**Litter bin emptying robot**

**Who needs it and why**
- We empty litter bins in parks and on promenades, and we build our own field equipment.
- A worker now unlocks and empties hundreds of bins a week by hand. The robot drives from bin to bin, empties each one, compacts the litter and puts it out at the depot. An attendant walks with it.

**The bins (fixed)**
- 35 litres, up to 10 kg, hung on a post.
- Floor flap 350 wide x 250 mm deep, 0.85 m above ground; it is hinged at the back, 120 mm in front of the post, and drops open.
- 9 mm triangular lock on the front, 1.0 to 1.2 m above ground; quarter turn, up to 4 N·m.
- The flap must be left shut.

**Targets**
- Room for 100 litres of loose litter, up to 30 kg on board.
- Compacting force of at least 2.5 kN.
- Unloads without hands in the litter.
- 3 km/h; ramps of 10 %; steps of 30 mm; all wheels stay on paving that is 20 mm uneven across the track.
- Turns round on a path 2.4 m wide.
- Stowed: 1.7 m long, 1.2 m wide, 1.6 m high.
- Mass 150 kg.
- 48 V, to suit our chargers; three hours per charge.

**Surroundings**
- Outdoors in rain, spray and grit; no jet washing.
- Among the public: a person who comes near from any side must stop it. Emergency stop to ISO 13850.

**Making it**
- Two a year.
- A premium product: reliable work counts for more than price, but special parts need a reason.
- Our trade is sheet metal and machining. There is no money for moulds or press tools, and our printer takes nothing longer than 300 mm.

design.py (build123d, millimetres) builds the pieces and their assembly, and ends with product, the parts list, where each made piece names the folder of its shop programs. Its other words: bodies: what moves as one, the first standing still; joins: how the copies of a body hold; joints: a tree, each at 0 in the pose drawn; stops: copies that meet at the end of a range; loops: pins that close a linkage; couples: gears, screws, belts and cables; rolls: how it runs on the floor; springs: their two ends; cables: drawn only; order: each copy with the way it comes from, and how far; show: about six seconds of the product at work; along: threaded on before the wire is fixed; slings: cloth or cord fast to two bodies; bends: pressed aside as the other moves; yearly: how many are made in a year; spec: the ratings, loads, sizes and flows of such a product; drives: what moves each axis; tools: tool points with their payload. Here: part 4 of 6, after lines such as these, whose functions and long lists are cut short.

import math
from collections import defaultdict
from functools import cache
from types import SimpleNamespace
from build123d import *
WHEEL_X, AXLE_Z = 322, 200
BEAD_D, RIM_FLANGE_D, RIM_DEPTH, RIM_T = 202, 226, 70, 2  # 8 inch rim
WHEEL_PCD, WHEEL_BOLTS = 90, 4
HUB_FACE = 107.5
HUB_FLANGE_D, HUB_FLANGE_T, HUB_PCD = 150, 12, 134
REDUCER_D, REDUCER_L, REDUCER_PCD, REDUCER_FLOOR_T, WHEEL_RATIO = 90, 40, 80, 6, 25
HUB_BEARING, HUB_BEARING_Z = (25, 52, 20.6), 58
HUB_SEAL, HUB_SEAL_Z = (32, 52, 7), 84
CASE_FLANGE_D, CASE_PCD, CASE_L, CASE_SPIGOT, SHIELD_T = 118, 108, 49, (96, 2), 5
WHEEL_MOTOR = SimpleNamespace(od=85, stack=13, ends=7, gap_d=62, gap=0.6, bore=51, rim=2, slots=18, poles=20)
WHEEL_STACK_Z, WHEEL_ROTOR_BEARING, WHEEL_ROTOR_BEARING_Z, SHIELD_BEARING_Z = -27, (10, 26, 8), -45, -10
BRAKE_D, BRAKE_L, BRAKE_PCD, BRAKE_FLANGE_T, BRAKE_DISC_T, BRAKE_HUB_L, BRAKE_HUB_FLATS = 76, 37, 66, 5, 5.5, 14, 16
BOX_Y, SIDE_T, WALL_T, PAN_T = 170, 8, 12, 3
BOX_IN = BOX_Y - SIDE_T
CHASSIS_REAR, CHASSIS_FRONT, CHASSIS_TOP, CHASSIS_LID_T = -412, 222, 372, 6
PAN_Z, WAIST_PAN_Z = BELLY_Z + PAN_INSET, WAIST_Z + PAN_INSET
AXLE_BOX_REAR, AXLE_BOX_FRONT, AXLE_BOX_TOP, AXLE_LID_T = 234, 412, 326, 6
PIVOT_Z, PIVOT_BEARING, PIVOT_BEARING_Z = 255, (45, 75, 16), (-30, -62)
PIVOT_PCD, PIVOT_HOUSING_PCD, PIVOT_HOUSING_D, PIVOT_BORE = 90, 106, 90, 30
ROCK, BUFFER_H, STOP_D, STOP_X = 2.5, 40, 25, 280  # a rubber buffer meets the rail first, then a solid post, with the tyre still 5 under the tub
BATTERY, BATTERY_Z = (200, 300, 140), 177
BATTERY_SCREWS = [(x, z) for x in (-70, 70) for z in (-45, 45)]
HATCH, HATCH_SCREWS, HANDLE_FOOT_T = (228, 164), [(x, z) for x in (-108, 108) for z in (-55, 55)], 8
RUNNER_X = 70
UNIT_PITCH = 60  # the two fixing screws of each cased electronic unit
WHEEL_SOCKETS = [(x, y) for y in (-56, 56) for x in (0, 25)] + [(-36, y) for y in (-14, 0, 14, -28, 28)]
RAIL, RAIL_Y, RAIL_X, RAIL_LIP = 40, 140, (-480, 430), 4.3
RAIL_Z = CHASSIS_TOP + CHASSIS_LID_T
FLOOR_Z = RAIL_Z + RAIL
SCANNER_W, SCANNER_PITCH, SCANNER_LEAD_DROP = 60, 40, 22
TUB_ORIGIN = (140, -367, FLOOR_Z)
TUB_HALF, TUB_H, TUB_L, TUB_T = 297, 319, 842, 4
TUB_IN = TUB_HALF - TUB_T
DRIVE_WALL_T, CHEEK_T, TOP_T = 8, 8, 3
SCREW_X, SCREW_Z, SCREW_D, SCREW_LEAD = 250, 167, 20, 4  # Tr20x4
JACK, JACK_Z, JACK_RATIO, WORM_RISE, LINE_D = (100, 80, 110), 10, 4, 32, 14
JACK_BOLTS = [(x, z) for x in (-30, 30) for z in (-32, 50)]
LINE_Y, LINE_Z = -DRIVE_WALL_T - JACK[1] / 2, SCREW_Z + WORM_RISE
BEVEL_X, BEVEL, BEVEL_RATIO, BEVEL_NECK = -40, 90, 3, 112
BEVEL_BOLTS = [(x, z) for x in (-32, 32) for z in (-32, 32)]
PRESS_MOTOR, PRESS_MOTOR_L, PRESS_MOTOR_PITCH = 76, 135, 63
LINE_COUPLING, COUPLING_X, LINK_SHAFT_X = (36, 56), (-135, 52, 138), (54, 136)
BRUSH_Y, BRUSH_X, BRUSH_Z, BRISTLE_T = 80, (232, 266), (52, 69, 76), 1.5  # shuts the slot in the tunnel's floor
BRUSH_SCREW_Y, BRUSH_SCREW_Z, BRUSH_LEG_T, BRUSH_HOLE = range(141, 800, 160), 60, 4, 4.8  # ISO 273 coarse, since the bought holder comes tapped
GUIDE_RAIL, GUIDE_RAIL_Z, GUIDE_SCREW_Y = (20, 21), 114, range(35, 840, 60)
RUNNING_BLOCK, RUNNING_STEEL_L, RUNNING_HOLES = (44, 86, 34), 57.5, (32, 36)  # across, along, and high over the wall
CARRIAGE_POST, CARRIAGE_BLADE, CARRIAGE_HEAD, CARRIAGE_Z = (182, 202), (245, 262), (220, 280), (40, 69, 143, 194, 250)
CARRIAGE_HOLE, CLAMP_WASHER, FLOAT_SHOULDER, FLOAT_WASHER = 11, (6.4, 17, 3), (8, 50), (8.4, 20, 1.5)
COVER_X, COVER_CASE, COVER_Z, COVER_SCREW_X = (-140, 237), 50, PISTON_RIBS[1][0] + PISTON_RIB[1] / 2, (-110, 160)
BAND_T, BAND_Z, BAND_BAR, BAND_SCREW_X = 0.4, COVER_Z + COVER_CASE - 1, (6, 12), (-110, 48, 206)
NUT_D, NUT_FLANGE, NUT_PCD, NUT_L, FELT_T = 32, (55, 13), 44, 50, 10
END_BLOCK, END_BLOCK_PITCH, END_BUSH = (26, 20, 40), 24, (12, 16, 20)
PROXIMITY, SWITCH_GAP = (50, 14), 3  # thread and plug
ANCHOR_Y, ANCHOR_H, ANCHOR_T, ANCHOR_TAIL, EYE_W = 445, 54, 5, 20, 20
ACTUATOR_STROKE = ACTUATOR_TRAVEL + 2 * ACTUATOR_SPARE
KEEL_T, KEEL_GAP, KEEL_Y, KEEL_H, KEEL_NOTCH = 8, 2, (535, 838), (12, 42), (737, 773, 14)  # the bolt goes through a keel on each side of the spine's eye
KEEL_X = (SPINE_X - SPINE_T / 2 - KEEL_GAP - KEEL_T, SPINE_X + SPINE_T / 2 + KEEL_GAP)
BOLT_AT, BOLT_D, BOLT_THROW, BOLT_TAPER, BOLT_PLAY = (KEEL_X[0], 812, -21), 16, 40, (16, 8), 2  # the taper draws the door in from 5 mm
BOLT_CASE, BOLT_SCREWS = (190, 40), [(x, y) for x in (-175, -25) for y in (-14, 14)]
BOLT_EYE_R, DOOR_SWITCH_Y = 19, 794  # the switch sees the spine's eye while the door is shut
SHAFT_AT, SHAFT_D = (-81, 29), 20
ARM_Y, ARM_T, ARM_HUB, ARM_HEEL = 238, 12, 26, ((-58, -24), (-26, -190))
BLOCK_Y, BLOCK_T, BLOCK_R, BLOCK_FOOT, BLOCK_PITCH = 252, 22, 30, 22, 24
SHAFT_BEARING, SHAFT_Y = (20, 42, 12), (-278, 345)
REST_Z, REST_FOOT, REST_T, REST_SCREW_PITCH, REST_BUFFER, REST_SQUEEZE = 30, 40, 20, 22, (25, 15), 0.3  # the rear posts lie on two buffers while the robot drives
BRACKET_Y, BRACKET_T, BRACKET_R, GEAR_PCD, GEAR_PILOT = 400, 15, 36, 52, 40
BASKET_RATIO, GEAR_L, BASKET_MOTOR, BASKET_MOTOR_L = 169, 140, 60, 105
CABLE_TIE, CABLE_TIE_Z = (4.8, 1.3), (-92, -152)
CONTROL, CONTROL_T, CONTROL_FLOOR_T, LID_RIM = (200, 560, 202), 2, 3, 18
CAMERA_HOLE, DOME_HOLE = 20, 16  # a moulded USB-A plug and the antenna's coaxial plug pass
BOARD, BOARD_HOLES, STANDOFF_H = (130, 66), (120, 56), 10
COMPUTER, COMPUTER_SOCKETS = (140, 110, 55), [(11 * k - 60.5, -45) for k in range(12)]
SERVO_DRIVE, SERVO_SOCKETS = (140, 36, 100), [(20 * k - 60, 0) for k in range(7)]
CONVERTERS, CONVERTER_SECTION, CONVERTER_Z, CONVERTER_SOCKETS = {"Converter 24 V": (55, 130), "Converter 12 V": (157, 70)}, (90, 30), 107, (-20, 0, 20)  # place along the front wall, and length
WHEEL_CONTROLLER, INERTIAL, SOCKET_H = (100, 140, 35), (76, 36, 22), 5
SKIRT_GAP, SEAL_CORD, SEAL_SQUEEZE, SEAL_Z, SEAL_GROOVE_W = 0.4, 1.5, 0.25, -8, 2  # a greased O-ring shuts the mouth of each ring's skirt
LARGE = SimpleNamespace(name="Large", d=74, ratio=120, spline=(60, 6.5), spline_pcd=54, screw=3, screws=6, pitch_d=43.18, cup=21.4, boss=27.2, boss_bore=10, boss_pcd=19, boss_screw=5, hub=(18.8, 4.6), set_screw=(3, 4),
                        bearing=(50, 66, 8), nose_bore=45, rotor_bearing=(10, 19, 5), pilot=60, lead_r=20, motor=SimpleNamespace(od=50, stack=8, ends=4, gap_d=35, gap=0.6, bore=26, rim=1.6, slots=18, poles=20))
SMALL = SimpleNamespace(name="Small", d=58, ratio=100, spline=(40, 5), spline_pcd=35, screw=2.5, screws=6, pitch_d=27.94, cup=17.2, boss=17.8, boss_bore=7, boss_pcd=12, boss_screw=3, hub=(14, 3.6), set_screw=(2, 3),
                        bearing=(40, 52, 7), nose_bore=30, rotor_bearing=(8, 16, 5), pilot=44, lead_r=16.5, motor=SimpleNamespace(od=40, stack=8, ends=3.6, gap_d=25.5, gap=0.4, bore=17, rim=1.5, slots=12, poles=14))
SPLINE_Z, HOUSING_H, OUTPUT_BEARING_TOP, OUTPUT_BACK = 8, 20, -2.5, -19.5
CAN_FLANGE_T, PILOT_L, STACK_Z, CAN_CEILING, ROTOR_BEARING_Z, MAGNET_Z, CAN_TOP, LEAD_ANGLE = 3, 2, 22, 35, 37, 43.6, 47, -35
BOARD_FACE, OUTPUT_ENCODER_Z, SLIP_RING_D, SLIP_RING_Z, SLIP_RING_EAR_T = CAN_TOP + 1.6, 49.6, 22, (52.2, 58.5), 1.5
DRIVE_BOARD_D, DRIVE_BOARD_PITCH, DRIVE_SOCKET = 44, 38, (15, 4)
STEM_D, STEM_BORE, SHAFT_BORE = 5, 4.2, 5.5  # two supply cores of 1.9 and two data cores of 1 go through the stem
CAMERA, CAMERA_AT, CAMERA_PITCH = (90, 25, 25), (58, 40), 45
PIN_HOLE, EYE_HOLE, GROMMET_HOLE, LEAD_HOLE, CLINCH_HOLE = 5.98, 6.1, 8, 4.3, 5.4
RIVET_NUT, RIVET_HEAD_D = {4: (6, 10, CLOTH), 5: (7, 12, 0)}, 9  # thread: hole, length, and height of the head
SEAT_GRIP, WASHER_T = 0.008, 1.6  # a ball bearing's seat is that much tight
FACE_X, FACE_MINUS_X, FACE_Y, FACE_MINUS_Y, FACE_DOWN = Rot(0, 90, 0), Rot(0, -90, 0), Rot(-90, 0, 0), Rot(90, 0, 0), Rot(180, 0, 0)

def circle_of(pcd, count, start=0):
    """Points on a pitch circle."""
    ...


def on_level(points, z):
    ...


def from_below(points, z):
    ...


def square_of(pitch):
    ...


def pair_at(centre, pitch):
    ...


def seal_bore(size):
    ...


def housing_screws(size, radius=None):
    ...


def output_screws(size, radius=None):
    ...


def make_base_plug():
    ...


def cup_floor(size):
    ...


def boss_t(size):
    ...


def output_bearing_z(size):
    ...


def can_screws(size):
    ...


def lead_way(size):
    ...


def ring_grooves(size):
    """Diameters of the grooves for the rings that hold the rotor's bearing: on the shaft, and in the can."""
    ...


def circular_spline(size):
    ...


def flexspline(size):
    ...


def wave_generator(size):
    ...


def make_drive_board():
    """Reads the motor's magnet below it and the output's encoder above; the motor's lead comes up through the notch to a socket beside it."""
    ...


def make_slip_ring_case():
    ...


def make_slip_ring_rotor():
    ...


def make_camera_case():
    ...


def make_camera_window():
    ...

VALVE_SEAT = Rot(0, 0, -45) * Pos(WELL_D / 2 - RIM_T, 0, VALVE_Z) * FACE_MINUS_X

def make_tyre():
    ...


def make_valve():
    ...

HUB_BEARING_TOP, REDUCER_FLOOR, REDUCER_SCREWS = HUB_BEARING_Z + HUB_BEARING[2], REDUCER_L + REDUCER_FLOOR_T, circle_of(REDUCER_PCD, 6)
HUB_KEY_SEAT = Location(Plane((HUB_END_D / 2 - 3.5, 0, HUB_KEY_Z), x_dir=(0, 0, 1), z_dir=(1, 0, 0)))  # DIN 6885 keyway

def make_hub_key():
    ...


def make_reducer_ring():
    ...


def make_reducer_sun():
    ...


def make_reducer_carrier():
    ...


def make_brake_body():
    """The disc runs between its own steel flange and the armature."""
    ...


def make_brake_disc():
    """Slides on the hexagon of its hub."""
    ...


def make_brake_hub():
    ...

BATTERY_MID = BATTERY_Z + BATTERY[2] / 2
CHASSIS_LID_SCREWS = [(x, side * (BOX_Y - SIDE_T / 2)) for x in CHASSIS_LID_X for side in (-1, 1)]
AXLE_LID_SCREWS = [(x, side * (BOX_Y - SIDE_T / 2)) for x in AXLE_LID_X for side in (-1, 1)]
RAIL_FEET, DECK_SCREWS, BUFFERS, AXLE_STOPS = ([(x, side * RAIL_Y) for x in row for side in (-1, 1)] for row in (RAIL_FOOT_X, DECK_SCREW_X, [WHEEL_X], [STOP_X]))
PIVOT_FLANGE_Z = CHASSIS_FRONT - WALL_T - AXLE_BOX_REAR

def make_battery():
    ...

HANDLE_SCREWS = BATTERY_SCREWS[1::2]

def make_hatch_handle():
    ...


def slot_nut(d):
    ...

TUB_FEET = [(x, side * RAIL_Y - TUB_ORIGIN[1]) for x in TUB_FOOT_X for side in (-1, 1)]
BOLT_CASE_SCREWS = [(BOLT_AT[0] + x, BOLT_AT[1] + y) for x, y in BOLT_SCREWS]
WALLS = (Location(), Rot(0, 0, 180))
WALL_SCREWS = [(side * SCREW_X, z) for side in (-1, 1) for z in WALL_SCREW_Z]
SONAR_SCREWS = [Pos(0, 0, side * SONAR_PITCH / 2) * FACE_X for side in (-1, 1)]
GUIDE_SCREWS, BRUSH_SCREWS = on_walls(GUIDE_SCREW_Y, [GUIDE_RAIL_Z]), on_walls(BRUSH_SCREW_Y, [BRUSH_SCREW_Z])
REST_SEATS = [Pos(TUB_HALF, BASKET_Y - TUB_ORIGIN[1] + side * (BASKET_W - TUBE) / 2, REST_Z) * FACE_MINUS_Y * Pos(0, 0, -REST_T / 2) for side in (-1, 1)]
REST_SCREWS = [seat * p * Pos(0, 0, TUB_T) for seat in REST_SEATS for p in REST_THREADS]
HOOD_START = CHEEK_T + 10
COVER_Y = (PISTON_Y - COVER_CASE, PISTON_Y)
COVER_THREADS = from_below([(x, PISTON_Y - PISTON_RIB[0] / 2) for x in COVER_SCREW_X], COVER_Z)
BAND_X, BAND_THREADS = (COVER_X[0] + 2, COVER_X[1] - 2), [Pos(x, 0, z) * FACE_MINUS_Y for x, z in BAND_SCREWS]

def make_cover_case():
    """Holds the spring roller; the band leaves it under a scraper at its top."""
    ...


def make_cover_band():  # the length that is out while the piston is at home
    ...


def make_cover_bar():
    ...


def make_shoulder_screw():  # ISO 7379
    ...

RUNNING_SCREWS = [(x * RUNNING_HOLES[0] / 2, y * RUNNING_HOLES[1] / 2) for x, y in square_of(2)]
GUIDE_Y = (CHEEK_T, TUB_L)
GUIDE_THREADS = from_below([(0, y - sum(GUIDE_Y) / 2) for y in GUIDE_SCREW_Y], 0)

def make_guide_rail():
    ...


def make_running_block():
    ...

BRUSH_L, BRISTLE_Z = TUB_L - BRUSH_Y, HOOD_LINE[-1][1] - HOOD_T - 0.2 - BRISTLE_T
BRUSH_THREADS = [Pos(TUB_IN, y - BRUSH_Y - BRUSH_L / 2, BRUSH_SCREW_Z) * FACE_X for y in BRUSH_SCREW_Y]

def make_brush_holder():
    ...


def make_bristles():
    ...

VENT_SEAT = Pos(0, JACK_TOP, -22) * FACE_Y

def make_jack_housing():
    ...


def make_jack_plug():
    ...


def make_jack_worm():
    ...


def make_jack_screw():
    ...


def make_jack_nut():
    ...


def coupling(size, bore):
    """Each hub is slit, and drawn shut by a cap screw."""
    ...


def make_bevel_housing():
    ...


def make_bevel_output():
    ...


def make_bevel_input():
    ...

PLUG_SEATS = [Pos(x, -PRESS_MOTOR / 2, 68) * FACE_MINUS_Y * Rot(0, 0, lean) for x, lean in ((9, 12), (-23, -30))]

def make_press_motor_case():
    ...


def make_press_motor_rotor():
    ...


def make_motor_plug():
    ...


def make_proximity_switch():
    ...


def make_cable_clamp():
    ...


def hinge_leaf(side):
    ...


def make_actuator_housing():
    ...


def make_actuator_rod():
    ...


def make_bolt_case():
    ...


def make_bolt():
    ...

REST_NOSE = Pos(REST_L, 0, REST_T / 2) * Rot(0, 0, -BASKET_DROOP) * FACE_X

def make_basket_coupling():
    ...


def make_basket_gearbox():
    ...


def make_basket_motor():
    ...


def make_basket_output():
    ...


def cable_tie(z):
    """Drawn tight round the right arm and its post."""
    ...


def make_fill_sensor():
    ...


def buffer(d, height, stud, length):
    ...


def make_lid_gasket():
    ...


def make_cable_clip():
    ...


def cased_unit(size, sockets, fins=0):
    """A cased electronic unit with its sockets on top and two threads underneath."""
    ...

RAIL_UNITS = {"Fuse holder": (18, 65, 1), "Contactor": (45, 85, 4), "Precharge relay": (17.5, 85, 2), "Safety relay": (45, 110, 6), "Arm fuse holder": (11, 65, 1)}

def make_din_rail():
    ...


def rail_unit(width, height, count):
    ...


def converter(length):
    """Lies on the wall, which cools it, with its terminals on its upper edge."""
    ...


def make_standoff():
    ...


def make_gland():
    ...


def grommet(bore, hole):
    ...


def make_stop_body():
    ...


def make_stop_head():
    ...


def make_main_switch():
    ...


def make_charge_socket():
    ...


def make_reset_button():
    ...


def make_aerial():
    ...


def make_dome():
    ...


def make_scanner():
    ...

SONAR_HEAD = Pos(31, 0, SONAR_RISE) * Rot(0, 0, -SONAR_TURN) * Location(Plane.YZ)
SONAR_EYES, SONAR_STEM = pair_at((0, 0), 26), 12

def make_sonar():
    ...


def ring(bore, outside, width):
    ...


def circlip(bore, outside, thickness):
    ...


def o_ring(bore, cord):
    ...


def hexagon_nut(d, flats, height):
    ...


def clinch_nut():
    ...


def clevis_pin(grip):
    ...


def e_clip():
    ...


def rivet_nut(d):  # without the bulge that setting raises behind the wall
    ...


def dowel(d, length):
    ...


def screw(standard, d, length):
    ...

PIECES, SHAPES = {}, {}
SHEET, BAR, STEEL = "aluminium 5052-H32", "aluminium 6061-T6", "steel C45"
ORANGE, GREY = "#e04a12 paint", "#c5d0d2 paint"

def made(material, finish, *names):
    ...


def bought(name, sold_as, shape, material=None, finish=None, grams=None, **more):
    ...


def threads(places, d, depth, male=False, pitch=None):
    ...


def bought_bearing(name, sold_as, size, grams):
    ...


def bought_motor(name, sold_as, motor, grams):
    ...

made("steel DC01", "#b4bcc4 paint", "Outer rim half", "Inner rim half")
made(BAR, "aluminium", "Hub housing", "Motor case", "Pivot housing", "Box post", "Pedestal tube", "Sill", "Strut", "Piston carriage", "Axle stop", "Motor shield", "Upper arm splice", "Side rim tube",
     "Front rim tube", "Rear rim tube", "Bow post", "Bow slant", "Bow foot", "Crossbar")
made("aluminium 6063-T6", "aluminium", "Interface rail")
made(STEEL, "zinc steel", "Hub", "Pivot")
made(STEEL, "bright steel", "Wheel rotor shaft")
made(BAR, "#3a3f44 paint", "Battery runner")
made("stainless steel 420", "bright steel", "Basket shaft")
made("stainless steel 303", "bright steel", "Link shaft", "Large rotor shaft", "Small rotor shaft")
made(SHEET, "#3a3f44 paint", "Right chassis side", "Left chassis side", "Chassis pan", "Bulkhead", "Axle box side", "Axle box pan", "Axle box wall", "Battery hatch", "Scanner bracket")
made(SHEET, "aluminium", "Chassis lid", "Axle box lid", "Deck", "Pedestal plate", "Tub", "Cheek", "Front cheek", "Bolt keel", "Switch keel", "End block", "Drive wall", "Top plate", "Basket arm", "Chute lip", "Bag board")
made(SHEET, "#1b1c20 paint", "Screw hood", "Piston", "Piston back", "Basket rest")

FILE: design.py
made(BAR, "#1b1c20 paint", "Long piston rib", "Short piston rib")
made(SHEET, ORANGE, "Roof", "Corner plate", "Door", "Door lever", "Door spine", "Actuator anchor")
made(BAR, ORANGE, "First roof rib", "Roof rib", "Roof tie", "Roof hinge rib", "Door hinge rib", "Door rib", "Wall rib", "Shear bar")
made(BAR, "#2a2c30 paint", "Bearing block", "Motor bracket")
made(SHEET, GREY, "Box floor", "Front box wall", "Rear box wall", "Box lid")
made("PP", "black plastic", "Wiper")
made("fabric", "#e8480e plastic", "Bag", "Right bag panel", "Left bag panel", "Bag tie", "Side sleeve", "Front sleeve", "Rear sleeve")
made("PA12", "#141518 plastic", "Arm base", "Shoulder shell", "Upper arm half", "Forearm shell", "Wrist shell", "Hand shell")
made(BAR, "#6f7c88 paint", "Large joint ring", "Small joint ring")
made("PA12", "#d9dedb plastic", "Tool hub", "Sonar holder")
made(BAR, "#59626c paint", "Key guide")
made("stainless steel 420", "grey steel", "Key")
made("stainless steel 304", "bright steel", "Key spring")
made("FR4", "green", "Controller board")
PIECES["Tub"]["inside"] = "#1b1c20 paint"  # the outside is masked and stays bare

bought("Tyre", "pneumatic tyre 16 x 6.50-8, tubeless, ribbed, 280 kg", make_tyre, "rubber", "black rubber", 3200)
bought("Tyre valve", "snap-in tyre valve TR412", make_valve, "rubber", "black rubber", 8)
bought_bearing("Hub bearing", "double row angular contact ball bearing 3205-2RS, 25 x 52 x 20.6", HUB_BEARING, 180)
bought_bearing("Wheel rotor bearing", "BEARING 6000", WHEEL_ROTOR_BEARING, 19)
bought_bearing("Pivot bearing", "deep groove ball bearing 6009-2RS, 45 x 75 x 16", PIVOT_BEARING, 245)
bought_bearing("Shaft bearing", "BEARING 6004", SHAFT_BEARING, 69)
bought("Hub bore circlip", "bore circlip DIN 472 52 x 2", lambda: circlip(46, 55, 2), "spring steel", "blackened steel", 8, flexible=True)
bought("Hub circlip", "shaft circlip DIN 471 25 x 1.2", lambda: circlip(23.9, 30, 1.2), "spring steel", "blackened steel", 2, flexible=True)
bought("Pivot circlip", "shaft circlip DIN 471 45 x 1.75", lambda: circlip(42.5, 52, 1.75), "spring steel", "blackened steel", 7.5, flexible=True)
bought("Hub seal", "shaft seal 32 x 52 x 7, NBR", lambda: ring(*HUB_SEAL), "rubber NBR", "black rubber", 16)
bought("Hub key", "parallel key DIN6885 A 6 x 6 x 25, steel C45", make_hub_key, STEEL, "bright steel", 6.5)
WHEEL_REDUCER = f"planetary reducer set 90 mm, two stages, {WHEEL_RATIO} to 1, 90 N m"
bought("Reducer ring gear", WHEEL_REDUCER, make_reducer_ring, "alloy steel", "grey steel", 720, threads=threads(on_level(REDUCER_SCREWS, REDUCER_L), 4, 10))
bought("Reducer carrier", WHEEL_REDUCER, make_reducer_carrier, "alloy steel", "bright steel", 700)
bought("Reducer sun", WHEEL_REDUCER, make_reducer_sun, "alloy steel", "blackened steel", 24)
bought_motor("Wheel motor", "frameless torque motor 85 x 13, bore 51, 1.4 N m, 48 V, Hall sensors", WHEEL_MOTOR, (190, 170, 115))
BRAKE = "spring-applied brake 2 N m, 24 V, bore 10, 76 x 37, with steel flange and hexagon hub"
bought("Brake body", BRAKE, make_brake_body, "mild steel S235", "zinc steel", 760)
bought("Brake disc", BRAKE, make_brake_disc, "aluminium disc with linings", "blackened steel", 35)
bought("Brake hub", BRAKE, make_brake_hub, STEEL, "bright steel", 16)
bought("Battery", "lithium battery pack 48 V 20 Ah, 960 Wh, in a sealed metal case with protection board, fuse and thermistor", make_battery, "aluminium", "#23427a paint", 8500, threads=threads(on_level(BATTERY_SCREWS, 0), 5, 12))
bought("Hatch handle", "bridge handle for screws from the front, 140 between holes, nylon", make_hatch_handle, "PA6", "black plastic", 50)
UNIT_THREADS = threads(from_below(pair_at((0, 0), UNIT_PITCH), 0), 4, 9)
bought("Wheel controller", "two-channel brushless motor controller 48 V, 2 x 30 A, with two 24 V brake outputs and safe torque off, IP65", lambda: cased_unit(WHEEL_CONTROLLER, WHEEL_SOCKETS, 7), "aluminium", "black paint", 450, threads=UNIT_THREADS)
bought("Computer", "fanless box computer 12 V 45 W with satellite receiver and radio", lambda: cased_unit(COMPUTER, COMPUTER_SOCKETS, 11), "aluminium", "grey paint", 1100, threads=UNIT_THREADS)
bought("Servo drive", "servo drive 48 V, 15 A, 30 A peak, CANopen, with brake output and safe torque off", lambda: cased_unit(SERVO_DRIVE, SERVO_SOCKETS, 5), "aluminium", "black paint", 400, threads=UNIT_THREADS)
bought("Inertial unit", "inertial measurement unit 12 V 1 W", lambda: cased_unit(INERTIAL, [(25, 0)]), "aluminium", "orange paint", 60, threads=UNIT_THREADS)
bought("Satellite antenna", "satellite antenna, active, 122 mm, with base gasket", make_dome, "ASA", "white plastic", 320, threads=UNIT_THREADS)
bought("Mounting rail", "top-hat rail EN 60715, 35 x 7.5", make_din_rail, "steel DC01", "zinc steel", 62)
for unit_name, sold, colour, mass in (("Fuse holder", "fuse holder with 25 A DC fuse", "white plastic", 70),
                                      ("Contactor", "two-pole DC contactor 48 V 80 A, 12 V coil, with mirror contact", "grey plastic", 380),
                                      ("Precharge relay", "precharge relay 60 V with 22 ohm resistor, 12 V coil", "black plastic", 90),
                                      ("Safety relay", "configurable safety relay 12 V, three two-channel inputs, reset and feedback inputs, six safe outputs and a 6 A contact", "yellow plastic", 260),
                                      ("Arm fuse holder", "fuse terminal with 8 A DC fuse", "grey plastic", 25)):
    bought(unit_name, f"{sold}, clip for 35 mm rail", lambda size=RAIL_UNITS[unit_name]: rail_unit(*size), "PA6", colour, mass)
for (unit_name, (_, unit_l)), volts, mass in zip(CONVERTERS.items(), (24, 12), (700, 380)):
    bought(unit_name, f"potted DC converter 48 V to {volts} V, 10 A, with input fuse", lambda length=unit_l: converter(length), "aluminium", "aluminium", mass, threads=UNIT_THREADS)
bought("Standoff", "hexagon standoff M3 x 10, male and female, brass", make_standoff, "brass C360", "brass", 2, threads=threads([Location()], 3, 6, True) + threads([Pos(0, 0, STANDOFF_H)], 3, 7))
GLAND, STOP, SWITCH, AERIAL = "cable gland M25 x 1.5 with multi-hole seal and lock nut", "emergency stop switch with tall yellow collar, 16 mm hole, two opening contacts", "two-pole battery main switch 48 V 80 A, 22 mm", "stub aerial 2.4 GHz, sealed panel mount"
bought("Gland", GLAND, make_gland, "PA6", "black plastic", 18, threads=threads([Location()], 25, 10, True, 1.5))
bought("Gland nut", GLAND, lambda: hexagon_nut(25, 32, 5), "PA6", "black plastic", 3, threads=threads([Pos(0, 0, 5)], 25, 5, pitch=1.5))
bought("Stop button body", STOP, make_stop_body, "PA6", "yellow plastic", 10, threads=threads([Location()], 16, 10, True, 1))
bought("Stop button head", STOP, make_stop_head, "PA6", "red plastic", 6)
bought("Stop button nut", STOP, lambda: hexagon_nut(16, 20, 4), "PA6", "grey plastic", 1.5, threads=threads([Pos(0, 0, 4)], 16, 4, pitch=1))
bought("Main switch", SWITCH, make_main_switch, "PA6", "red plastic", 70, threads=threads([Location()], 22, 12, True, 1))
bought("Main switch nut", SWITCH, lambda: hexagon_nut(22, 28, 5), "PA6", "black plastic", 3, threads=threads([Pos(0, 0, 5)], 22, 5, pitch=1))
CHARGE_SOCKET = "charging socket 60 V 10 A, two poles, with fuse and screw cap, 22 mm"
bought("Charging socket", CHARGE_SOCKET, make_charge_socket, "PA6", "black plastic", 30, threads=threads([Location()], 22, 12, True, 1))
bought("Charging socket nut", CHARGE_SOCKET, lambda: hexagon_nut(22, 28, 5), "PA6", "black plastic", 3, threads=threads([Pos(0, 0, 5)], 22, 5, pitch=1))
RESET = "push button 12 V, blue, one closing contact, IP65, 22 mm"
bought("Reset button", RESET, make_reset_button, "PA6", "blue plastic", 25, threads=threads([Location()], 22, 12, True, 1))
bought("Reset button nut", RESET, lambda: hexagon_nut(22, 28, 5), "PA6", "black plastic", 3, threads=threads([Pos(0, 0, 5)], 22, 5, pitch=1))
bought("Aerial", AERIAL, make_aerial, "ABS", "black plastic", 7, threads=threads([Location()], 6, 10, True))
for grommet_name, hole_d in (("Grommet", GROMMET_HOLE), ("Camera grommet", CAMERA_HOLE)):
    bought(grommet_name, f"split grommet for a 3 mm cable, hole {hole_d} in {CONTROL_T} mm sheet", lambda d=hole_d: grommet(3, d), "rubber EPDM", "black rubber", round(hole_d ** 2 / 160, 1))
BASE_PLUG = "panel socket M12 x 1 with lock nut and keyed angled plug, 4 poles, 12 A"
bought("Base plug", BASE_PLUG, make_base_plug, "PA6", "black plastic", 22, threads=threads([Location()], 12, 13, True, 1))
bought("Base plug nut", BASE_PLUG, lambda: hexagon_nut(12, 15, 3), "brass C360", "nickel", 2, threads=threads([Pos(0, 0, 3)], 12, 3, pitch=1))
bought("Clinch nut M4", "CLINCH M4", clinch_nut)
bought("Large washer", "large washer ISO 7093, 6.4 x 18 x 1.6, steel", lambda: ring(6.4, 18, WASHER_T), "steel DC01", "zinc steel", 2.8)
bought("Nut M6", "ISO4032 M6", lambda: hexagon_nut(6, 10, 5.2))
bought("Laser scanner", "planar safety laser scanner 270 degrees, 12 V 4 W, guard fields to 3 m, with a pair of monitored outputs", make_scanner, "aluminium", "black paint", 250, threads=threads(from_below(pair_at((0, 0), SCANNER_PITCH), 0), 4, 10))
bought("Ultrasonic sensor", "ultrasonic distance module 5 V, 45 x 20", make_sonar, "FR4", "#202226 plastic", 9)
bought("Fill sensor", "ultrasonic level sensor 5 V, cased", make_fill_sensor, "ABS", "#aab0c0 plastic", 30)
bought("Proximity switch", "inductive proximity switch M12 x 1, 24 V, NPN, flush, 6 mm on steel and aluminium alike", make_proximity_switch, "brass C360", "nickel", 35, threads=threads([Pos(0, 0, PROXIMITY[0])], 12, PROXIMITY[0], True, 1))
bought("Switch nut", "thin lock nut M12 x 1, brass", lambda: hexagon_nut(12, 17, 4), "brass C360", "nickel", 4, threads=threads([Pos(0, 0, 4)], 12, 4, pitch=1))
bought("Cable clamp", "double cable clamp 6 mm", make_cable_clamp, "PA6", "red plastic", 7)
bought("Axle buffer", "rubber buffer 25 x 40, stud M6", lambda: buffer(25, BUFFER_H, 6, 10), "rubber NR", "black rubber", 30, threads=threads([Location()], 6, 10, True))
bought("Rest buffer", "rubber buffer {} x {}, stud M6".format(*REST_BUFFER), lambda: buffer(*REST_BUFFER, 6, 10), "rubber NR", "black rubber", 16, threads=threads([Location()], 6, 10, True))
bought("Rim buffer", "rubber buffer 18 x 10, stud M4", lambda: buffer(18, 10, 4, 10), "rubber NR", "black rubber", 6, threads=threads([Location()], 4, 10, True))
bought("Lid gasket", "self-adhesive foam strip 10 x 6, closed-cell EPDM", make_lid_gasket, "EPDM foam", "black rubber", 14)
bought("Cable clip", "self-adhesive cable clip 30 x 12", make_cable_clip, "PA6", "black plastic", 3)
for tie_name, tie_z in zip(("Upper cable tie", "Lower cable tie"), CABLE_TIE_Z):
    bought(tie_name, "cable tie 4.8 x 250, nylon, 220 N", lambda z=tie_z: cable_tie(z), "PA6", "black plastic", 1.3, flexible=True)
bought("Lead bush", "insulating bush 3.2 x 4.2 x 12, nylon", lambda: ring(3.2, LEAD_HOLE - 0.1, CAN_TOP - CAN_CEILING), "PA6", "white plastic", 0.1)
bought("E-clip", "DIN6799 5", e_clip, flexible=True)
ANCHOR_GRIP = EYE_W + 1 + 2 * ANCHOR_T
for pin_name, pin_grip, pin_grams in (("Anchor pin", ANCHOR_GRIP, 8.5), ("Lever pin", EYE_W, 6)):
    bought(pin_name, f"clevis pin 6 x {pin_grip + 3} with groove, stainless steel", lambda grip=pin_grip: clevis_pin(grip), "stainless steel 303", "bright steel", pin_grams)
for nut_d, (_, nut_l, nut_head) in RIVET_NUT.items():
    bought(f"Rivet nut M{nut_d}", f"knurled rivet nut M{nut_d}, {'flat' if nut_head else 'flush'} head, steel", lambda d=nut_d: rivet_nut(d), "steel DC01", "zinc steel", nut_d - 3, threads=threads([Pos(0, 0, -4)], nut_d, nut_l - 4))
for nut_d in (5, 8):
    bought(f"Slot nut M{nut_d}", f"T-slot nut for profile, slot 8, M{nut_d}, steel", lambda d=nut_d: slot_nut(d), "steel C45", "zinc steel", 12, threads=threads([Pos(0, 0, -1.5)], nut_d, 8.5))
SCREW_JACK = f"worm gearbox screw jack 10 kN, {JACK_RATIO} to 1, with rotating lead screw Tr20x4 and flanged nut"
bought("Jack housing", SCREW_JACK, make_jack_housing, "aluminium", "aluminium", 1750, threads=threads(on_level(JACK_BOLTS, 0), 8, 20) + threads([VENT_SEAT], 8, 12))
bought("Jack vent plug", SCREW_JACK, make_jack_plug, "PA6", "red plastic", 2, threads=threads([Location()], 8, 8, True))
bought("Jack worm", SCREW_JACK, make_jack_worm, "alloy steel", "bright steel", 240)
bought("Jack screw", SCREW_JACK, make_jack_screw, "steel C45", "bright steel", 2300)
bought("Jack nut", SCREW_JACK, make_jack_nut, "phosphor bronze", "bronze", 370)
bought("Felt ring", "oiled felt wiper ring 20 x 32 x 10", lambda: ring(SCREW_D, NUT_D + 0.3, FELT_T), "felt", "grey plastic", 2)
ROLLER_GUIDE = f"profile rail 20 on rollers, {GUIDE_Y[1] - GUIDE_Y[0]} long, tapped from below, chrome plated, with sealed carriage, 21 kN, 460 N m"
bought("Guide rail", ROLLER_GUIDE, make_guide_rail, "bearing steel", "bright steel", 2300, threads=threads(GUIDE_THREADS, 5, 10))
bought("Running block", ROLLER_GUIDE, make_running_block, "bearing steel", "bright steel", 400, threads=threads(on_level(RUNNING_SCREWS, RUNNING_BLOCK[2]), 5, 8))
STRIP_BRUSH = f"strip brush {BRUSH_L} long, nylon bristles set in resin in an aluminium angle holder, tapped M4"
bought("Brush holder", STRIP_BRUSH, make_brush_holder, "aluminium", "black paint", 330, threads=threads(BRUSH_THREADS, 4, BRUSH_LEG_T))
bought("Brush bristles", STRIP_BRUSH, make_bristles, "PA6", "black plastic", 40, flexible=True)
ROLL_UP_COVER = f"roll-up cover with spring roller, scraper and end bar, coated polyester band {BAND_X[1] - BAND_X[0]} wide that draws out 800, case {COVER_CASE} x {COVER_CASE}"
bought("Cover case", ROLL_UP_COVER, make_cover_case, "aluminium", "black paint", 850, threads=threads(COVER_THREADS, 5, 10))
bought("Cover band", ROLL_UP_COVER, make_cover_band, "fabric", "black plastic", 6)
bought("Cover bar", ROLL_UP_COVER, make_cover_bar, "aluminium", "black paint", 68, threads=threads(BAND_THREADS, 4, BAND_BAR[0]))
bought("Shoulder screw", "shoulder screw ISO 7379, {} x {}, thread M6".format(*FLOAT_SHOULDER), make_shoulder_screw, "alloy steel", "blackened steel", 27, threads=threads([Pos(0, 0, -FLOAT_SHOULDER[1])], 6, 11, True))
bought("Clamp washer", "heavy washer DIN 7349, {} x {} x {}, steel".format(*CLAMP_WASHER), lambda: ring(*CLAMP_WASHER), STEEL, "zinc steel", 4.6)
bought("Float washer", "wide washer {} x {} x {}, steel".format(*FLOAT_WASHER), lambda: ring(*FLOAT_WASHER), "steel DC01", "zinc steel", 3)
bought("End bush", "sintered bronze bush 12 x 16 x 20", lambda: ring(END_BUSH[0], END_BUSH[1] + 0.04, END_BUSH[2]), "sintered bronze", "bronze", 12)
bought("Line coupling", "clamp coupling with elastic spider, 36 x 56, bore 14, 12 N m", lambda: coupling(LINE_COUPLING, LINE_D), "aluminium", "aluminium", 125)
bought("Basket coupling", "rigid clamp coupling 42 x 75, bore 20 with keyway 6", make_basket_coupling, "steel C45", "bright steel", 600)
bought("Shaft key", "parallel key DIN6885 A 6 x 6 x 25, steel C45", make_hub_key, STEEL, "bright steel", 6.5)
BEVEL_GEARBOX, PRESS_SERVO = f"bevel gearbox {BEVEL_RATIO} to 1 with through shaft, motor flange and clamp hub, 12 N m", "servo motor 48 V 400 W, 1.27 N m, 3000 rpm, with encoder and plugs"
bought("Bevel gearbox housing", BEVEL_GEARBOX, make_bevel_housing, "aluminium", "#1b1a1e paint", 1600,
       threads=threads(on_level(square_of(PRESS_MOTOR_PITCH), BEVEL_NECK), 5, 12) + threads([Pos(x, JACK[1] / 2, z) * FACE_Y for x, z in BEVEL_BOLTS], 6, 14))
bought("Bevel gearbox output", BEVEL_GEARBOX, make_bevel_output, "alloy steel", "bright steel", 480)
bought("Bevel gearbox input", BEVEL_GEARBOX, make_bevel_input, "alloy steel", "bright steel", 250)
bought("Press motor case", PRESS_SERVO, make_press_motor_case, "aluminium", "black paint", 1400)
bought("Press motor rotor", PRESS_SERVO, make_press_motor_rotor, "steel with neodymium magnets", "bright steel", 600)
bought("Press motor plug", PRESS_SERVO, make_motor_plug, "brass C360", "#b8894a paint", 70)
GEARMOTOR = f"servo gearmotor 48 V 200 W with brake, absolute encoder and {BASKET_RATIO} to 1 planetary gearbox, 75 N m"
bought("Basket gearbox", GEARMOTOR, make_basket_gearbox, "alloy steel", "bright steel", 1500, threads=threads(from_below(circle_of(GEAR_PCD, 4), 0), 5, 12))
bought("Basket motor", GEARMOTOR, make_basket_motor, "aluminium", "black paint", 1300)
bought("Basket gearbox output", GEARMOTOR, make_basket_output, "alloy steel", "bright steel", 700)
bought("Shaft spacer", "spacer ring 20 x 26 x 2, steel", lambda: ring(SHAFT_D + 0.1, 26, BLOCK_Y - ARM_Y - ARM_T), "steel C45", "bright steel", 3)
LINEAR_ACTUATOR, HINGE = f"electric linear actuator 24 V, 500 N, 8 mm/s, stroke {ACTUATOR_STROKE}, with end switches and position potentiometer", "butt hinge 75 x 62 x 3, stainless steel"
MOTOR_BOLT = f"electric locking actuator 24 V 2.5 A, 1500 N, 5 mm/s, stroke {BOLT_THROW}, with tapered {BOLT_D} mm pin, 40 kN in shear, and end switches that report"
bought("Door actuator housing", LINEAR_ACTUATOR, make_actuator_housing, "aluminium and zinc", "aluminium", 850)
bought("Door actuator rod", LINEAR_ACTUATOR, make_actuator_rod, "stainless steel", "chrome", 330)
bought("Door bolt case", MOTOR_BOLT, make_bolt_case, "aluminium", "aluminium", 720, threads=threads(on_level(BOLT_SCREWS, -BOLT_AT[2]), 5, 10))
bought("Door bolt", MOTOR_BOLT, make_bolt, "stainless steel", "bright steel", 110)
bought("Fixed hinge leaf", HINGE, lambda: hinge_leaf(-1), "stainless steel 304", "bright steel", 95)
bought("Moving hinge leaf", HINGE, lambda: hinge_leaf(1), "stainless steel 304", "bright steel", 62)
bought("Dowel 6x30", "ISO2338 6x30", lambda: dowel(6, 30))
bought("Dowel 6x50", "hardened dowel pin 6 m6 x 50, steel, ISO 8734", lambda: dowel(6, 50), "hardened steel, 60 HRC", "bright steel", 11)

for size_, set_name, set_grams, motor_name, motor_grams, bearing_grams, rotor_bearing in (
        (LARGE, "cup component set 17, 120 to 1, 24 N m, 54 peak", (75, 30, 45), "50 x 8, bore 26, 0.25 N m, 0.75 peak", (40, 43, 33), 75, "BEARING 6800"),
        (SMALL, "cup component set 11, 100 to 1, 5 N m, 11 peak", (25, 10, 15), "40 x 8, bore 17, 0.1 N m, 0.3 peak", (30, 30, 22), 32, "BEARING 688")):
    made(BAR, "aluminium", *(f"{size_.name} {part}" for part in ("actuator housing", "output sleeve", "output plate", "output collar", "motor can")))
    bought(f"{size_.name} circular spline", f"strain wave reducer, {set_name}", lambda s=size_: circular_spline(s), "cast iron", "grey steel", set_grams[0])
    bought(f"{size_.name} flexspline", f"strain wave reducer, {set_name}", lambda s=size_: flexspline(s), "alloy steel", "bright steel", set_grams[1])
    bought(f"{size_.name} wave generator", f"strain wave reducer, {set_name}", lambda s=size_: wave_generator(s), "bearing steel", "bright steel", set_grams[2],
           threads=threads([Pos(size_.hub[0] / 2, 0, size_.spline[1] + size_.hub[1] / 2) * FACE_X], size_.set_screw[0], (size_.hub[0] - size_.rotor_bearing[0]) / 2))
    bought_motor(f"{size_.name} motor", f"frameless torque motor {motor_name}, 24 V, Hall sensors", size_.motor, motor_grams)
    bought_bearing(f"{size_.name} output bearing", "thin section bearing {} x {} x {}, four-point, sealed on both sides".format(*size_.bearing), size_.bearing, bearing_grams)
    bought_bearing(f"{size_.name} rotor bearing", rotor_bearing, size_.rotor_bearing, 5 if size_ is LARGE else 4)
    bought(f"{size_.name} retaining ring", f"snap ring for shaft {size_.bearing[0]} x 1", lambda s=size_: circlip(s.bearing[0] - 1.6, s.bearing[0] + 3, 1), "spring steel", "blackened steel", 2, flexible=True)
    (shaft_d, bore_d, _), (shaft_groove, bore_groove) = size_.rotor_bearing, ring_grooves(size_)
    # Lugs would have no room between shaft and can, so both rings are of even section
    bought(f"{size_.name} rotor circlip", f"flat-wire snap ring without lugs for shaft {shaft_d}, section 1.3 x 1", lambda d=shaft_groove: circlip(d, d + 2.6, 1), "spring steel", "blackened steel", 0.3, flexible=True)
    bought(f"{size_.name} can circlip", f"spiral retaining ring without lugs for bore {bore_d}, section 1.7 x 1", lambda d=bore_groove: circlip(d - 3.4, d, 1), "spring steel", "blackened steel", 0.6, flexible=True)
    bought(f"{size_.name} joint seal", f"ORING {seal_bore(size_)}x{SEAL_CORD}", lambda s=size_: o_ring(seal_bore(s), SEAL_CORD), "rubber NBR", "black rubber")
    bought(f"{size_.name} encoder magnet", f"encoder ring magnet {shaft_d} x {shaft_d + 6} x 2.5", lambda d=shaft_d: ring(d + 0.05, d + 6, 2.5), "ferrite", "black plastic", 1.5)
made(BAR, ORANGE, "Motor wall rib")
bought("Output encoder rotor", f"rotor of an inductive absolute encoder, 17 bit, {STEM_D} x 17 x 2", lambda: ring(STEM_D + 0.04, 17, 2), "FR4", "green", 1)
bought("Joint drive board", "round servo drive board 24 V, 5 A, 10 A peak, with readers for the motor's and the absolute output encoder, RS-485, hold input, windings shorted without supply", make_drive_board, "FR4", "green", 9)
SLIP_RING = f"flat slip ring {SLIP_RING_D} mm, two ways of 10 A and two for data, with lead tube {STEM_D} x {STEM_BORE}"
bought("Slip ring case", SLIP_RING, make_slip_ring_case, "ABS", "black plastic", 5)
bought("Slip ring rotor", SLIP_RING, make_slip_ring_rotor, "brass C360", "brass", 8)
bought("Depth camera case", "depth camera 90 x 25 x 25, USB, 3.5 W", make_camera_case, "aluminium", "aluminium", 66, threads=threads(from_below(pair_at((0, 0), CAMERA_PITCH), 0), 3, 5))
bought("Depth camera window", "depth camera 90 x 25 x 25, USB, 3.5 W", make_camera_window, "glass", "#120e14 plastic", 6)


# ======== Where each copy sits, what it moves with, and the order in which it goes in
# Every screw is set with medium threadlocker; "glue" on a round metal seat is retaining compound.

PLACES, BODIES, JOINS, JOINTS, COUPLES, DRIVES = defaultdict(list), {"chassis": []}, [], [], [], []
CAP, BUTTON, SUNK, GRUB, HEX = ("Cap screw", "ISO4762"), ("Button screw", "ISO7380"), ("Countersunk screw", "ISO10642"), ("Set screw", "ISO4026"), ("Wheel bolt", "ISO4017")
X, Y, Z, HERE, ON_YZ = Vector(1, 0, 0), Vector(0, 1, 0), Vector(0, 0, 1), Location(), Location(Plane.YZ)


def spot(frame, *point):
    return [round(v, 3) for v in (frame * Pos(*point)).position]


def heading(frame, way=Z):
    return [round(v, 6) for v in (frame * Pos(way)).position - frame.position]


class Bench:
    """Pieces that are built up together, in one frame."""

    def __init__(self, frame=HERE, body="chassis", steps=None):
        self.frame, self.body, self.steps = frame, body, [] if steps is None else steps

    def at(self, place=HERE, body=None):
        return Bench(self.frame * place, body or self.body, self.steps)

    def copy(self, piece, place=HERE, body=None, **joins):
        PLACES[piece].append(self.frame * place)
        name = f"{piece}-{len(PLACES[piece])}"
        BODIES.setdefault(body or self.body, []).append(name)
        for kind, others in joins.items():
            JOINS.extend([name, other, kind] for other in ([others] if isinstance(others, str) else others))
        return name

    def step(self, names, way=Z, travel=100, **more):
        self.steps.append({"put": names, "from": heading(self.frame, way), "travel": travel, **more})
        return names

    def put(self, piece, place=HERE, way=Z, travel=100, body=None, **joins):
        return self.step([self.copy(piece, place, body, **joins)], way, travel)[0]

    def take(self, other, name, way=Z, travel=100):
        self.steps.append({"group": name, "steps": other.steps})
        self.step([f"@{name}"], way, travel)

    def bearing(self, name, place, outer, inner, way=Z, travel=100):
        """Outer and inner: the body that each ring goes with."""
        return self.step([self.copy(f"{name} outer ring", place, outer), self.copy(f"{name} inner ring", place, inner)], way, travel)

    def screws(self, kind, d, length, places, body=None, then=()):
        """Then: the way on out of a room, once a screw is clear of its hole."""
        piece, ways = f"{kind[0]} M{d}x{length}", defaultdict(list)
        bought(piece, f"{kind[1]} M{d}x{length}", lambda: screw(kind[1], d, length))
        for place in places:
            ways[tuple(heading(place))].append(self.copy(piece, place, body))
        for way, names in ways.items():
            if not then:
                self.step(names, Vector(way), length + 6)
            else:
                self.steps.append({"put": names, "path": [heading(self.frame, move) for move in (Vector(way) * (length + 6), *then)]})


def join(kind, *pairs):
    JOINS.extend([a, b, kind] for a, b in pairs)


def joint(name, on, moves, frame, way=Z, kind="hinge", **more):
    JOINTS.append({"name": name, "type": kind, "on": on, "moves": moves, "at": spot(frame, 0, 0, 0), "axis": heading(frame, way), **more})


def wheel_drive(name, frame, on):
    """A hub drive as a cartridge: housing, hub, planetary set, motor and brake."""
    rotor, side = f"{name} rotor", Z * round(heading(frame)[1])
    drive, hub, motor, spindle = Bench(frame, on), Bench(frame, name), Bench(frame, on), Bench(frame, rotor)
    housing = drive.put("Hub housing")
    drive.put("Reducer ring gear", HERE, -Z, 60)
    drive.screws(CAP, 4, 14, on_level(REDUCER_SCREWS, REDUCER_FLOOR))
    outer, inner = drive.bearing("Hub bearing", Pos(0, 0, HUB_BEARING_Z), on, name)
    drive.put("Hub bore circlip", Pos(0, 0, HUB_BEARING_TOP), snap=housing)
    drive.put("Hub seal", Pos(0, 0, HUB_SEAL_Z), press=housing)
    shaft = hub.put("Hub")
    hub.put("Hub key", HUB_KEY_SEAT, X, 20)
    drive.take(hub, f"{name} hub", Z, 110)
    drive.put("Hub circlip", Pos(0, 0, HUB_BEARING_Z - 1.2), -Z, 80, name, snap=shaft)
    gears = drive.step([drive.copy("Reducer carrier", body=name, glue=shaft), drive.copy("Reducer sun", body=rotor)], -Z, 60)
    case = motor.put("Motor case")
    stator = motor.step([motor.copy("Wheel motor stator", Pos(0, 0, WHEEL_STACK_Z), glue=case), motor.copy("Wheel motor windings", Pos(0, 0, WHEEL_STACK_Z))], Z, 50)[0]
    rear = motor.bearing("Wheel rotor bearing", Pos(0, 0, WHEEL_ROTOR_BEARING_Z), on, rotor, Z, 60)
    axle = spindle.put("Wheel rotor shaft")
    magnets = spindle.put("Wheel motor rotor", Pos(0, 0, WHEEL_STACK_Z), Z, 50, glue=axle)
    front = spindle.bearing("Wheel rotor bearing", Pos(0, 0, SHIELD_BEARING_Z), on, rotor, Z, 30)
    motor.take(spindle, rotor, Z, 80)
    motor.put("Motor shield", HERE, Z, 40)
    brake = Pos(0, 0, -CASE_L) * FACE_DOWN
    motor.put("Brake hub", brake, -Z, 30, rotor, glue=axle)
    motor.step([motor.copy("Brake body", brake), motor.copy("Brake disc", brake, rotor)], -Z, 30)
    motor.screws(CAP, 4, 45, from_below(circle_of(BRAKE_PCD, 3, 30), -CASE_L - BRAKE_L))
    drive.take(motor, f"{name} motor", -Z, 40)
    drive.screws(CAP, 5, 16, from_below(circle_of(CASE_PCD, 4), -SIDE_T))
    join("press", (outer, housing), (inner, shaft), (rear[0], case), (rear[1], axle), (front[1], axle))
    join("glue", (gears[1], axle))
    joint(name, on, name, frame, side)
    joint(rotor, on, rotor, frame, side)
    COUPLES.append({"follows": rotor, "drive": name, "ratio": WHEEL_RATIO, "between": gears[::-1], "unit": True})
    DRIVES.append({"joint": name, "by": [stator, magnets], "rated": 30, "peak": 85, "speed": 290, "brake": True})
    return drive


def wheel(name, frame):
    bench = Bench(frame * Pos(0, 0, HUB_FACE + RIM_T), name)
    inner = bench.put("Inner rim half", FACE_DOWN)
    outer = bench.put("Outer rim half", weld=inner)  # welded all round in the well, so that the rim holds air
    bench.put("Tyre valve", VALVE_SEAT, -Vector(heading(VALVE_SEAT)), 30, snap=outer)
    bench.step([bench.copy("Tyre", press=[inner, outer])], Z, 170)  # levered over the flange, and seated by its air pressure
    return bench

def arm_actuator(name, size, frame, on, to, output_frame):
    """An arm actuator: its motor half belongs to the body on, its output to the body to."""
    rotor, n, low = f"{name} rotor", size.name, output_bearing_z(size)
    unit, output, motor, spindle = Bench(frame, on), Bench(output_frame, to), Bench(frame, on), Bench(frame, rotor)
    housing = unit.put(f"{n} actuator housing")
    cover = output.put(f"{n} output sleeve")
    outer, inner = output.bearing(f"{n} output bearing", Pos(0, 0, low), to, on, -Z, 30)
    unit.take(output, f"{name} bearing", -Z, 30)
    unit.put(f"{n} retaining ring", Pos(0, 0, low - 1), -Z, 30, snap=housing)
    output = Bench(output_frame, to, unit.steps)
    plate = output.put(f"{n} output plate", HERE, -Z, 30, glue=cover)
    unit.put(f"{n} circular spline", Pos(0, 0, SPLINE_Z), Z, 30)
    unit.screws(CAP, size.screw, 10 if size is LARGE else 8, on_level(circle_of(size.spline_pcd, size.screws), SPLINE_Z + size.spline[1]))
    cup = output.put(f"{n} flexspline", Pos(0, 0, SPLINE_Z), Z, 45)
    output.screws(CAP, size.boss_screw, 10 if size is LARGE else 8, on_level(circle_of(size.boss_pcd, size.screws), cup_floor(size) + boss_t(size)))
    can = motor.put(f"{n} motor can")
    motor.put("Lead bush", lead_way(size) * Pos(0, 0, CAN_CEILING), Z, 20, glue=can)
    stator = motor.step([motor.copy(f"{n} motor stator", Pos(0, 0, STACK_Z), glue=can), motor.copy(f"{n} motor windings", Pos(0, 0, STACK_Z))], -Z, 30)[0]
    rear = motor.bearing(f"{n} rotor bearing", Pos(0, 0, ROTOR_BEARING_Z), on, rotor, -Z, 35)
    motor.put(f"{n} can circlip", Pos(0, 0, ROTOR_BEARING_Z - 1), -Z, 35, snap=can)
    shaft = spindle.put(f"{n} rotor shaft")
    magnets = spindle.put(f"{n} motor rotor", Pos(0, 0, STACK_Z), -Z, 35, glue=shaft)
    plug = spindle.put(f"{n} wave generator", Pos(0, 0, SPLINE_Z), -Z, 20)
    spindle.screws(GRUB, *size.set_screw, [Pos(size.rotor_bearing[0] / 2 + size.set_screw[1], 0, SPLINE_Z + size.spline[1] + size.hub[1] / 2) * FACE_X])
    motor.take(spindle, rotor, -Z, 40)
    motor.put(f"{n} rotor circlip", Pos(0, 0, ROTOR_BEARING_Z + size.rotor_bearing[2]), Z, 15, rotor, snap=shaft)
    motor.put(f"{n} encoder magnet", Pos(0, 0, MAGNET_Z), Z, 15, rotor, glue=shaft)
    unit.take(motor, f"{name} motor", Z, 30)
    unit.screws(CAP, 3, 8, on_level(can_screws(size), HOUSING_H + CAN_FLANGE_T))
    unit.put("Joint drive board", Pos(0, 0, CAN_TOP), Z, 15)
    slip = Bench(frame, on)
    stem = slip.step([slip.copy("Slip ring case"), slip.copy("Slip ring rotor", body=to, glue=plate)])[1]  # a low-strength compound, so that the stem can be drawn out again
    slip.put("Output encoder rotor", Pos(0, 0, OUTPUT_ENCODER_Z), -Z, 80, to, glue=stem)
    unit.take(slip, f"{name} slip ring", Z, 85)
    unit.screws(BUTTON, 2.5, 8, on_level(pair_at((0, 0), DRIVE_BOARD_PITCH), BOARD_FACE + SLIP_RING_EAR_T))
    join("press", (outer, cover), (inner, housing), (rear[0], can), (rear[1], shaft))
    joint(rotor, on, rotor, frame)
    return unit, (stator, magnets), (plug, cup)


def arm_joint(bench, number, size, parent, child, housing_frame, output_frame, axis, limits=None, reversed_=False):
    """Builds an actuator and screws it into the link that is there; gives back what fastens the next link."""
    name, (on, to) = f"arm {number}", (child, parent) if reversed_ else (parent, child)
    unit, motor, gears = arm_actuator(name, size, housing_frame, on, to, output_frame)
    housing, output = Bench(housing_frame, on, bench.steps), Bench(output_frame, to, bench.steps)
    joint(name, parent, child, housing_frame, axis, **({"range": limits} if limits else {}))
    COUPLES.append({"follows": f"{name} rotor", "drive": name, "ratio": round(size.ratio * axis.Z * (1 if reversed_ else -1)), "between": list(gears), "unit": True})
    # Rated is the motor's torque through the gearing at 70 %, or the reducer's if that is less; peak is the reducer's, payload at full reach is for a short time, and there are no brakes.
    DRIVES.append({"joint": name, "by": list(motor), "brake": False, **(dict(rated=21, peak=54, speed=36) if size is LARGE else dict(rated=5, peak=11, speed=48))})
    fasten_housing, fasten_output = lambda: housing.screws(SUNK, 3, 12, housing_screws(size)), lambda: output.screws(SUNK, 3, 8, output_screws(size))
    if reversed_:
        housing.take(unit, f"{name} actuator", Z, 30)
        fasten_output()
        return fasten_housing
    housing.take(unit, f"{name} actuator", -Z, 75)
    fasten_housing()
    return fasten_output


def link(frame, body, shell, *ends):
    """A shell with its aluminium ends bonded in, and a seal on its collar; an end is a piece and its seat."""
    bench = Bench(frame, body)
    name = bench.put(shell)
    for piece, seat in ends:
        end = bench.at(seat).put(piece, HERE, Z if "collar" in piece else -Z, 30, glue=name)
        if "collar" in piece:
            bench.at(seat).put(piece.replace("output collar", "joint seal"), Pos(0, 0, SEAL_Z), Z, 20, snap=end)
    return bench


ROBOT = Bench()
TUB = ROBOT.at(Pos(TUB_ORIGIN))

# ---- Platform
pan = ROBOT.put("Chassis pan")
sides = [ROBOT.put("Right chassis side", Pos(0, -BOX_IN, 0) * FACE_MINUS_Y, -Y, weld=pan), ROBOT.put("Left chassis side", Pos(0, BOX_Y, 0) * FACE_MINUS_Y, Y, weld=pan)]
ROBOT.put("Bulkhead", Pos(CHASSIS_FRONT - WALL_T, 0, PIVOT_Z) * ON_YZ, X, weld=[pan, *sides])
for side in (-1, 1):
    ROBOT.put("Battery runner", Pos(side * RUNNER_X, 15, WAIST_PAN_Z + PAN_T), Z, 250, weld=pan)
pivot = ROBOT.at(Pos(AXLE_BOX_REAR, 0, PIVOT_Z) * ON_YZ)
pivot.put("Pivot housing", HERE, -Z, 40)
pivot.screws(CAP, 8, 20, from_below(circle_of(PIVOT_HOUSING_PCD, 4, 45), PIVOT_FLANGE_Z - 10), then=(-Z * 60, Y * 220))
front_rings = pivot.bearing("Pivot bearing", Pos(0, 0, PIVOT_BEARING_Z[0]), "chassis", "front axle", Z, 40)
axle = Bench(body="front axle")
pan = axle.put("Axle box pan")
sides = [axle.put("Axle box side", Pos(0, y, 0) * FACE_MINUS_Y, way, weld=pan) for y, way in ((-BOX_IN, -Y), (BOX_Y, Y))]
axle.put("Axle box wall", Pos(AXLE_BOX_REAR, 0, PIVOT_Z) * ON_YZ, -X, weld=[pan, *sides])
axle.put("Pivot", pivot.frame, -X, 30)
axle.screws(CAP, 8, 20, [pivot.frame * p for p in on_level(circle_of(PIVOT_PCD, 4, 45), WALL_T)])
ROBOT.take(axle, "front axle", X)  # a sleeve through the housing backs the front bearing's inner ring while the pivot is pressed in
rear_rings = pivot.bearing("Pivot bearing", Pos(0, 0, PIVOT_BEARING_Z[1]), "chassis", "front axle", -Z, 40)  # drawn on by both rings at once, with a bolt through the pivot's bore
for outer, inner in (front_rings, rear_rings):
    join("press", (outer, "Pivot housing-1"), (inner, "Pivot-1"))
pivot.put("Pivot circlip", Pos(0, 0, PIVOT_BEARING_Z[1] - 1.75), -Z, 30, "front axle", snap="Pivot-1")
joint("rock", "chassis", "front axle", pivot.frame, range=[-ROCK, ROCK], holds_by="load")  # not driven: the ground holds it, and it turns only where that is uneven
AXLES = {"rear": (-WHEEL_X, "chassis"), "front": (WHEEL_X, "front axle")}
WHEELS = {f"{end} {hand} wheel": (Pos(x, 0, AXLE_Z) * turn * Pos(0, -BOX_Y, 0) * FACE_MINUS_Y, body) for end, (x, body) in AXLES.items() for hand, turn in zip(("right", "left"), WALLS)}
for x, body in AXLES.values():
    ROBOT.put("Wheel controller", Pos(x, 0, PAN_Z + PAN_T), Z, 260, body)
    ROBOT.screws(BUTTON, 4, 10, from_below(pair_at((x, 0), UNIT_PITCH), PAN_Z), body)
for name, (frame, body) in WHEELS.items():
    ROBOT.at(frame).take(wheel_drive(name, frame, body), f"{name} drive")
    ROBOT.at(frame, body).screws(CAP, 8, 20, on_level(circle_of(HUB_PCD, 4, 45), HUB_FLANGE_T))
axle = Bench(Pos(0, 0, AXLE_BOX_TOP), "front axle")
axle.put("Axle box lid")
for buffer_seat, stop_seat in zip(on_level(BUFFERS, AXLE_LID_T), on_level(AXLE_STOPS, AXLE_LID_T)):
    axle.put("Large washer", buffer_seat, Z, 20)
    axle.put("Axle buffer", buffer_seat * Pos(0, 0, WASHER_T), Z, 20)
    axle.put("Axle stop", stop_seat, Z, 20)
axle.screws(CAP, 6, 16, from_below(AXLE_STOPS, 0))
ROBOT.take(axle, "axle box lid")
ROBOT.at(axle.frame, "front axle").screws(CAP, 4, 14, on_level(AXLE_LID_SCREWS, AXLE_LID_T))
hatch = Pos(0, BOX_Y, BATTERY_MID) * Rot(0, 0, 180) * FACE_MINUS_Y
drawer = Bench(hatch)
drawer.put("Battery")
drawer.put("Battery hatch")
drawer.screws(BUTTON, 5, 12, on_level(BATTERY_SCREWS[::2], PAN_T))
drawer.put("Hatch handle", Pos(0, HANDLE_SCREWS[0][1], PAN_T))
drawer.screws(BUTTON, 5, 20, on_level(HANDLE_SCREWS, PAN_T + HANDLE_FOOT_T))
ROBOT.take(drawer, "battery drawer", Y, BATTERY[1] + 20)
ROBOT.at(hatch).screws(BUTTON, 5, 10, on_level(HATCH_SCREWS, PAN_T))

# ---- Interface frame
frame = Bench()
frame.put("Chassis lid", Pos(0, 0, CHASSIS_TOP))
for side in (-1, 1):
    frame.put("Interface rail", Pos(RAIL_X[0], side * RAIL_Y, RAIL_Z + RAIL / 2))
for nut, places in (("Slot nut M8", from_below(RAIL_FEET, RAIL_Z)), ("Slot nut M5", on_level([(x + TUB_ORIGIN[0], y + TUB_ORIGIN[1]) for x, y in TUB_FEET], FLOOR_Z)), ("Slot nut M8", on_level(DECK_SCREWS, FLOOR_Z))):
    for place in places[::-1]:
        frame.put(nut, place, -X, round(place.position.X - RAIL_X[0] + 30))
frame.screws(BUTTON, 8, 16, from_below(RAIL_FEET, CHASSIS_TOP))
ROBOT.take(frame, "interface frame")
ROBOT.screws(CAP, 4, 14, on_level(CHASSIS_LID_SCREWS, RAIL_Z))
for name, (frame, body) in WHEELS.items():
    ROBOT.at(frame).take(wheel(name, frame), name, Z, 200)
    ROBOT.at(frame, name).screws(HEX, 10, 16, on_level(circle_of(WHEEL_PCD, WHEEL_BOLTS), HUB_FACE + 2 * RIM_T))


def sonar(bench, seat):
    head = Bench(bench.frame * seat)
    holder = head.put("Sonar holder")
    head.put("Ultrasonic sensor", SONAR_HEAD, -Vector(heading(SONAR_HEAD)), 30, glue=holder)
    bench.at(seat).take(head, holder, X, 30)
    bench.at(seat).screws(CAP, 4, 16, [p * Pos(0, 0, SONAR_STEM) for p in SONAR_SCREWS])


def proximity_switch(bench, depth):
    """Screwed that deep into a wall, and locked by a nut."""
    pair = Bench(bench.frame)
    switch = pair.put("Proximity switch", Pos(0, 0, -depth))
    pair.put("Switch nut", HERE, -Z, depth + 10)
    bench.take(pair, switch)


def rivet_nuts(bench, d, places, tube):
    for place in places:
        bench.at(place).put(f"Rivet nut M{d}", HERE, Z, 20, crimp=tube)


# ---- Container and press
REAR_WALL_X, RISER_Y, UNDERFLOOR_Y = TUB_ORIGIN[0] - TUB_HALF, (262, 110), 388  # where cables run on the tub
CLIP_SEATS = [Pos(REAR_WALL_X, y, 600) * FACE_MINUS_X for y in RISER_Y] + from_below([(x, UNDERFLOOR_Y) for x in (-130, 70, 200, 330)], FLOOR_Z)
box = Bench(TUB.frame)
tub = box.put("Tub")
box.put("Front cheek", Pos(0, CHEEK_T, 0) * FACE_MINUS_Y, -Y, weld=tub)
box.put("Cheek", Rot(0, 0, 180) * FACE_MINUS_Y, -Y, weld=tub)
for wall in WALLS:
    box.put("Screw hood", Pos(0, (TUB_L + HOOD_START) / 2, 0) * wall, -Vector(heading(wall, X)), 120, weld=tub)
for piece, x in zip(("Bolt keel", "Switch keel"), KEEL_X):
    box.put(piece, Pos(x, 0, 0) * ON_YZ, -Z, weld=tub)
for seat in REST_SEATS:
    box.put("Basket rest", seat, X, 30)
    box.put("Rest buffer", seat * REST_NOSE, Vector(heading(seat * REST_NOSE)), 20)
box.screws(SUNK, 5, 16, REST_SCREWS, then=(-X * 120, Z * TUB_H))
for wall in WALLS:
    box.put("Guide rail", Pos(0, sum(GUIDE_Y) / 2, GUIDE_RAIL_Z) * wall * Pos(TUB_IN, 0, 0) * FACE_MINUS_X, Y, TUB_L)
    brush = Pos(0, BRUSH_Y + BRUSH_L / 2, 0) * wall
    holder = box.copy("Brush holder", brush)
    box.step([holder, box.copy("Brush bristles", brush, glue=holder)], Y, TUB_L)
box.screws(SUNK, 5, 12, GUIDE_SCREWS)
box.screws(BUTTON, 4, 8, BRUSH_SCREWS)
bolt = Pos(BOLT_AT)
box.step([box.copy("Door bolt case", bolt), box.copy("Door bolt", bolt * FACE_X, "door bolt")], -X, 60)
box.screws(SUNK, 5, 12, on_level(BOLT_CASE_SCREWS, TUB_T))
for place in CLIP_SEATS:
    box.at(TUB.frame.inverse() * place).put("Cable clip", HERE, Z, 20, glue=tub)
wall = box.at(FACE_MINUS_Y)
wall.put("Drive wall")
wall.screws(BUTTON, 6, 16, on_level(WALL_SCREWS, DRIVE_WALL_T))
ROBOT.take(box, "tub")
TUB.screws(SUNK, 5, 14, on_level(TUB_FEET, TUB_T))
line, wall = Bench(TUB.frame, "line shaft"), TUB.at(FACE_MINUS_Y)
HOME_DEPTH, END_DEPTH = DRIVE_WALL_T + COVER_Y[0] - SWITCH_GAP, TUB_HALF - CARRIAGE_HEAD[1] - 6 - SWITCH_GAP
DOOR_SWITCH_SEAT = Pos(KEEL_X[1] + KEEL_T, DOOR_SWITCH_Y, BOLT_AT[2]) * FACE_X
BEVEL_FRAME = Pos(BEVEL_X, LINE_Y, LINE_Z)
JACK_FRAMES = {end: Pos(side * SCREW_X, -DRIVE_WALL_T, SCREW_Z) * Rot(0, 0, 180) * FACE_MINUS_Y for end, side in (("rear", -1), ("front", 1))}
line.step([line.copy("Bevel gearbox housing", BEVEL_FRAME, "chassis"), line.copy("Bevel gearbox output", BEVEL_FRAME * FACE_X), line.copy("Bevel gearbox input", BEVEL_FRAME, "press rotor")])
motor = line.at(BEVEL_FRAME * Pos(0, 0, BEVEL_NECK), "chassis")
motor.step([motor.copy("Press motor case"), motor.copy("Press motor rotor", body="press rotor", clamp="Bevel gearbox input-1"), *(motor.copy("Press motor plug", seat) for seat in PLUG_SEATS)], Z, 60)
motor.screws(CAP, 5, 16, on_level(square_of(PRESS_MOTOR_PITCH), 8))
couplings = [Pos(x, LINE_Y, LINE_Z) * FACE_X for x in COUPLING_X]
line.put("Line coupling", couplings[0], -X, 60, clamp="Bevel gearbox output-1")
line.put("Line coupling", couplings[1], X, 60, clamp="Bevel gearbox output-1")
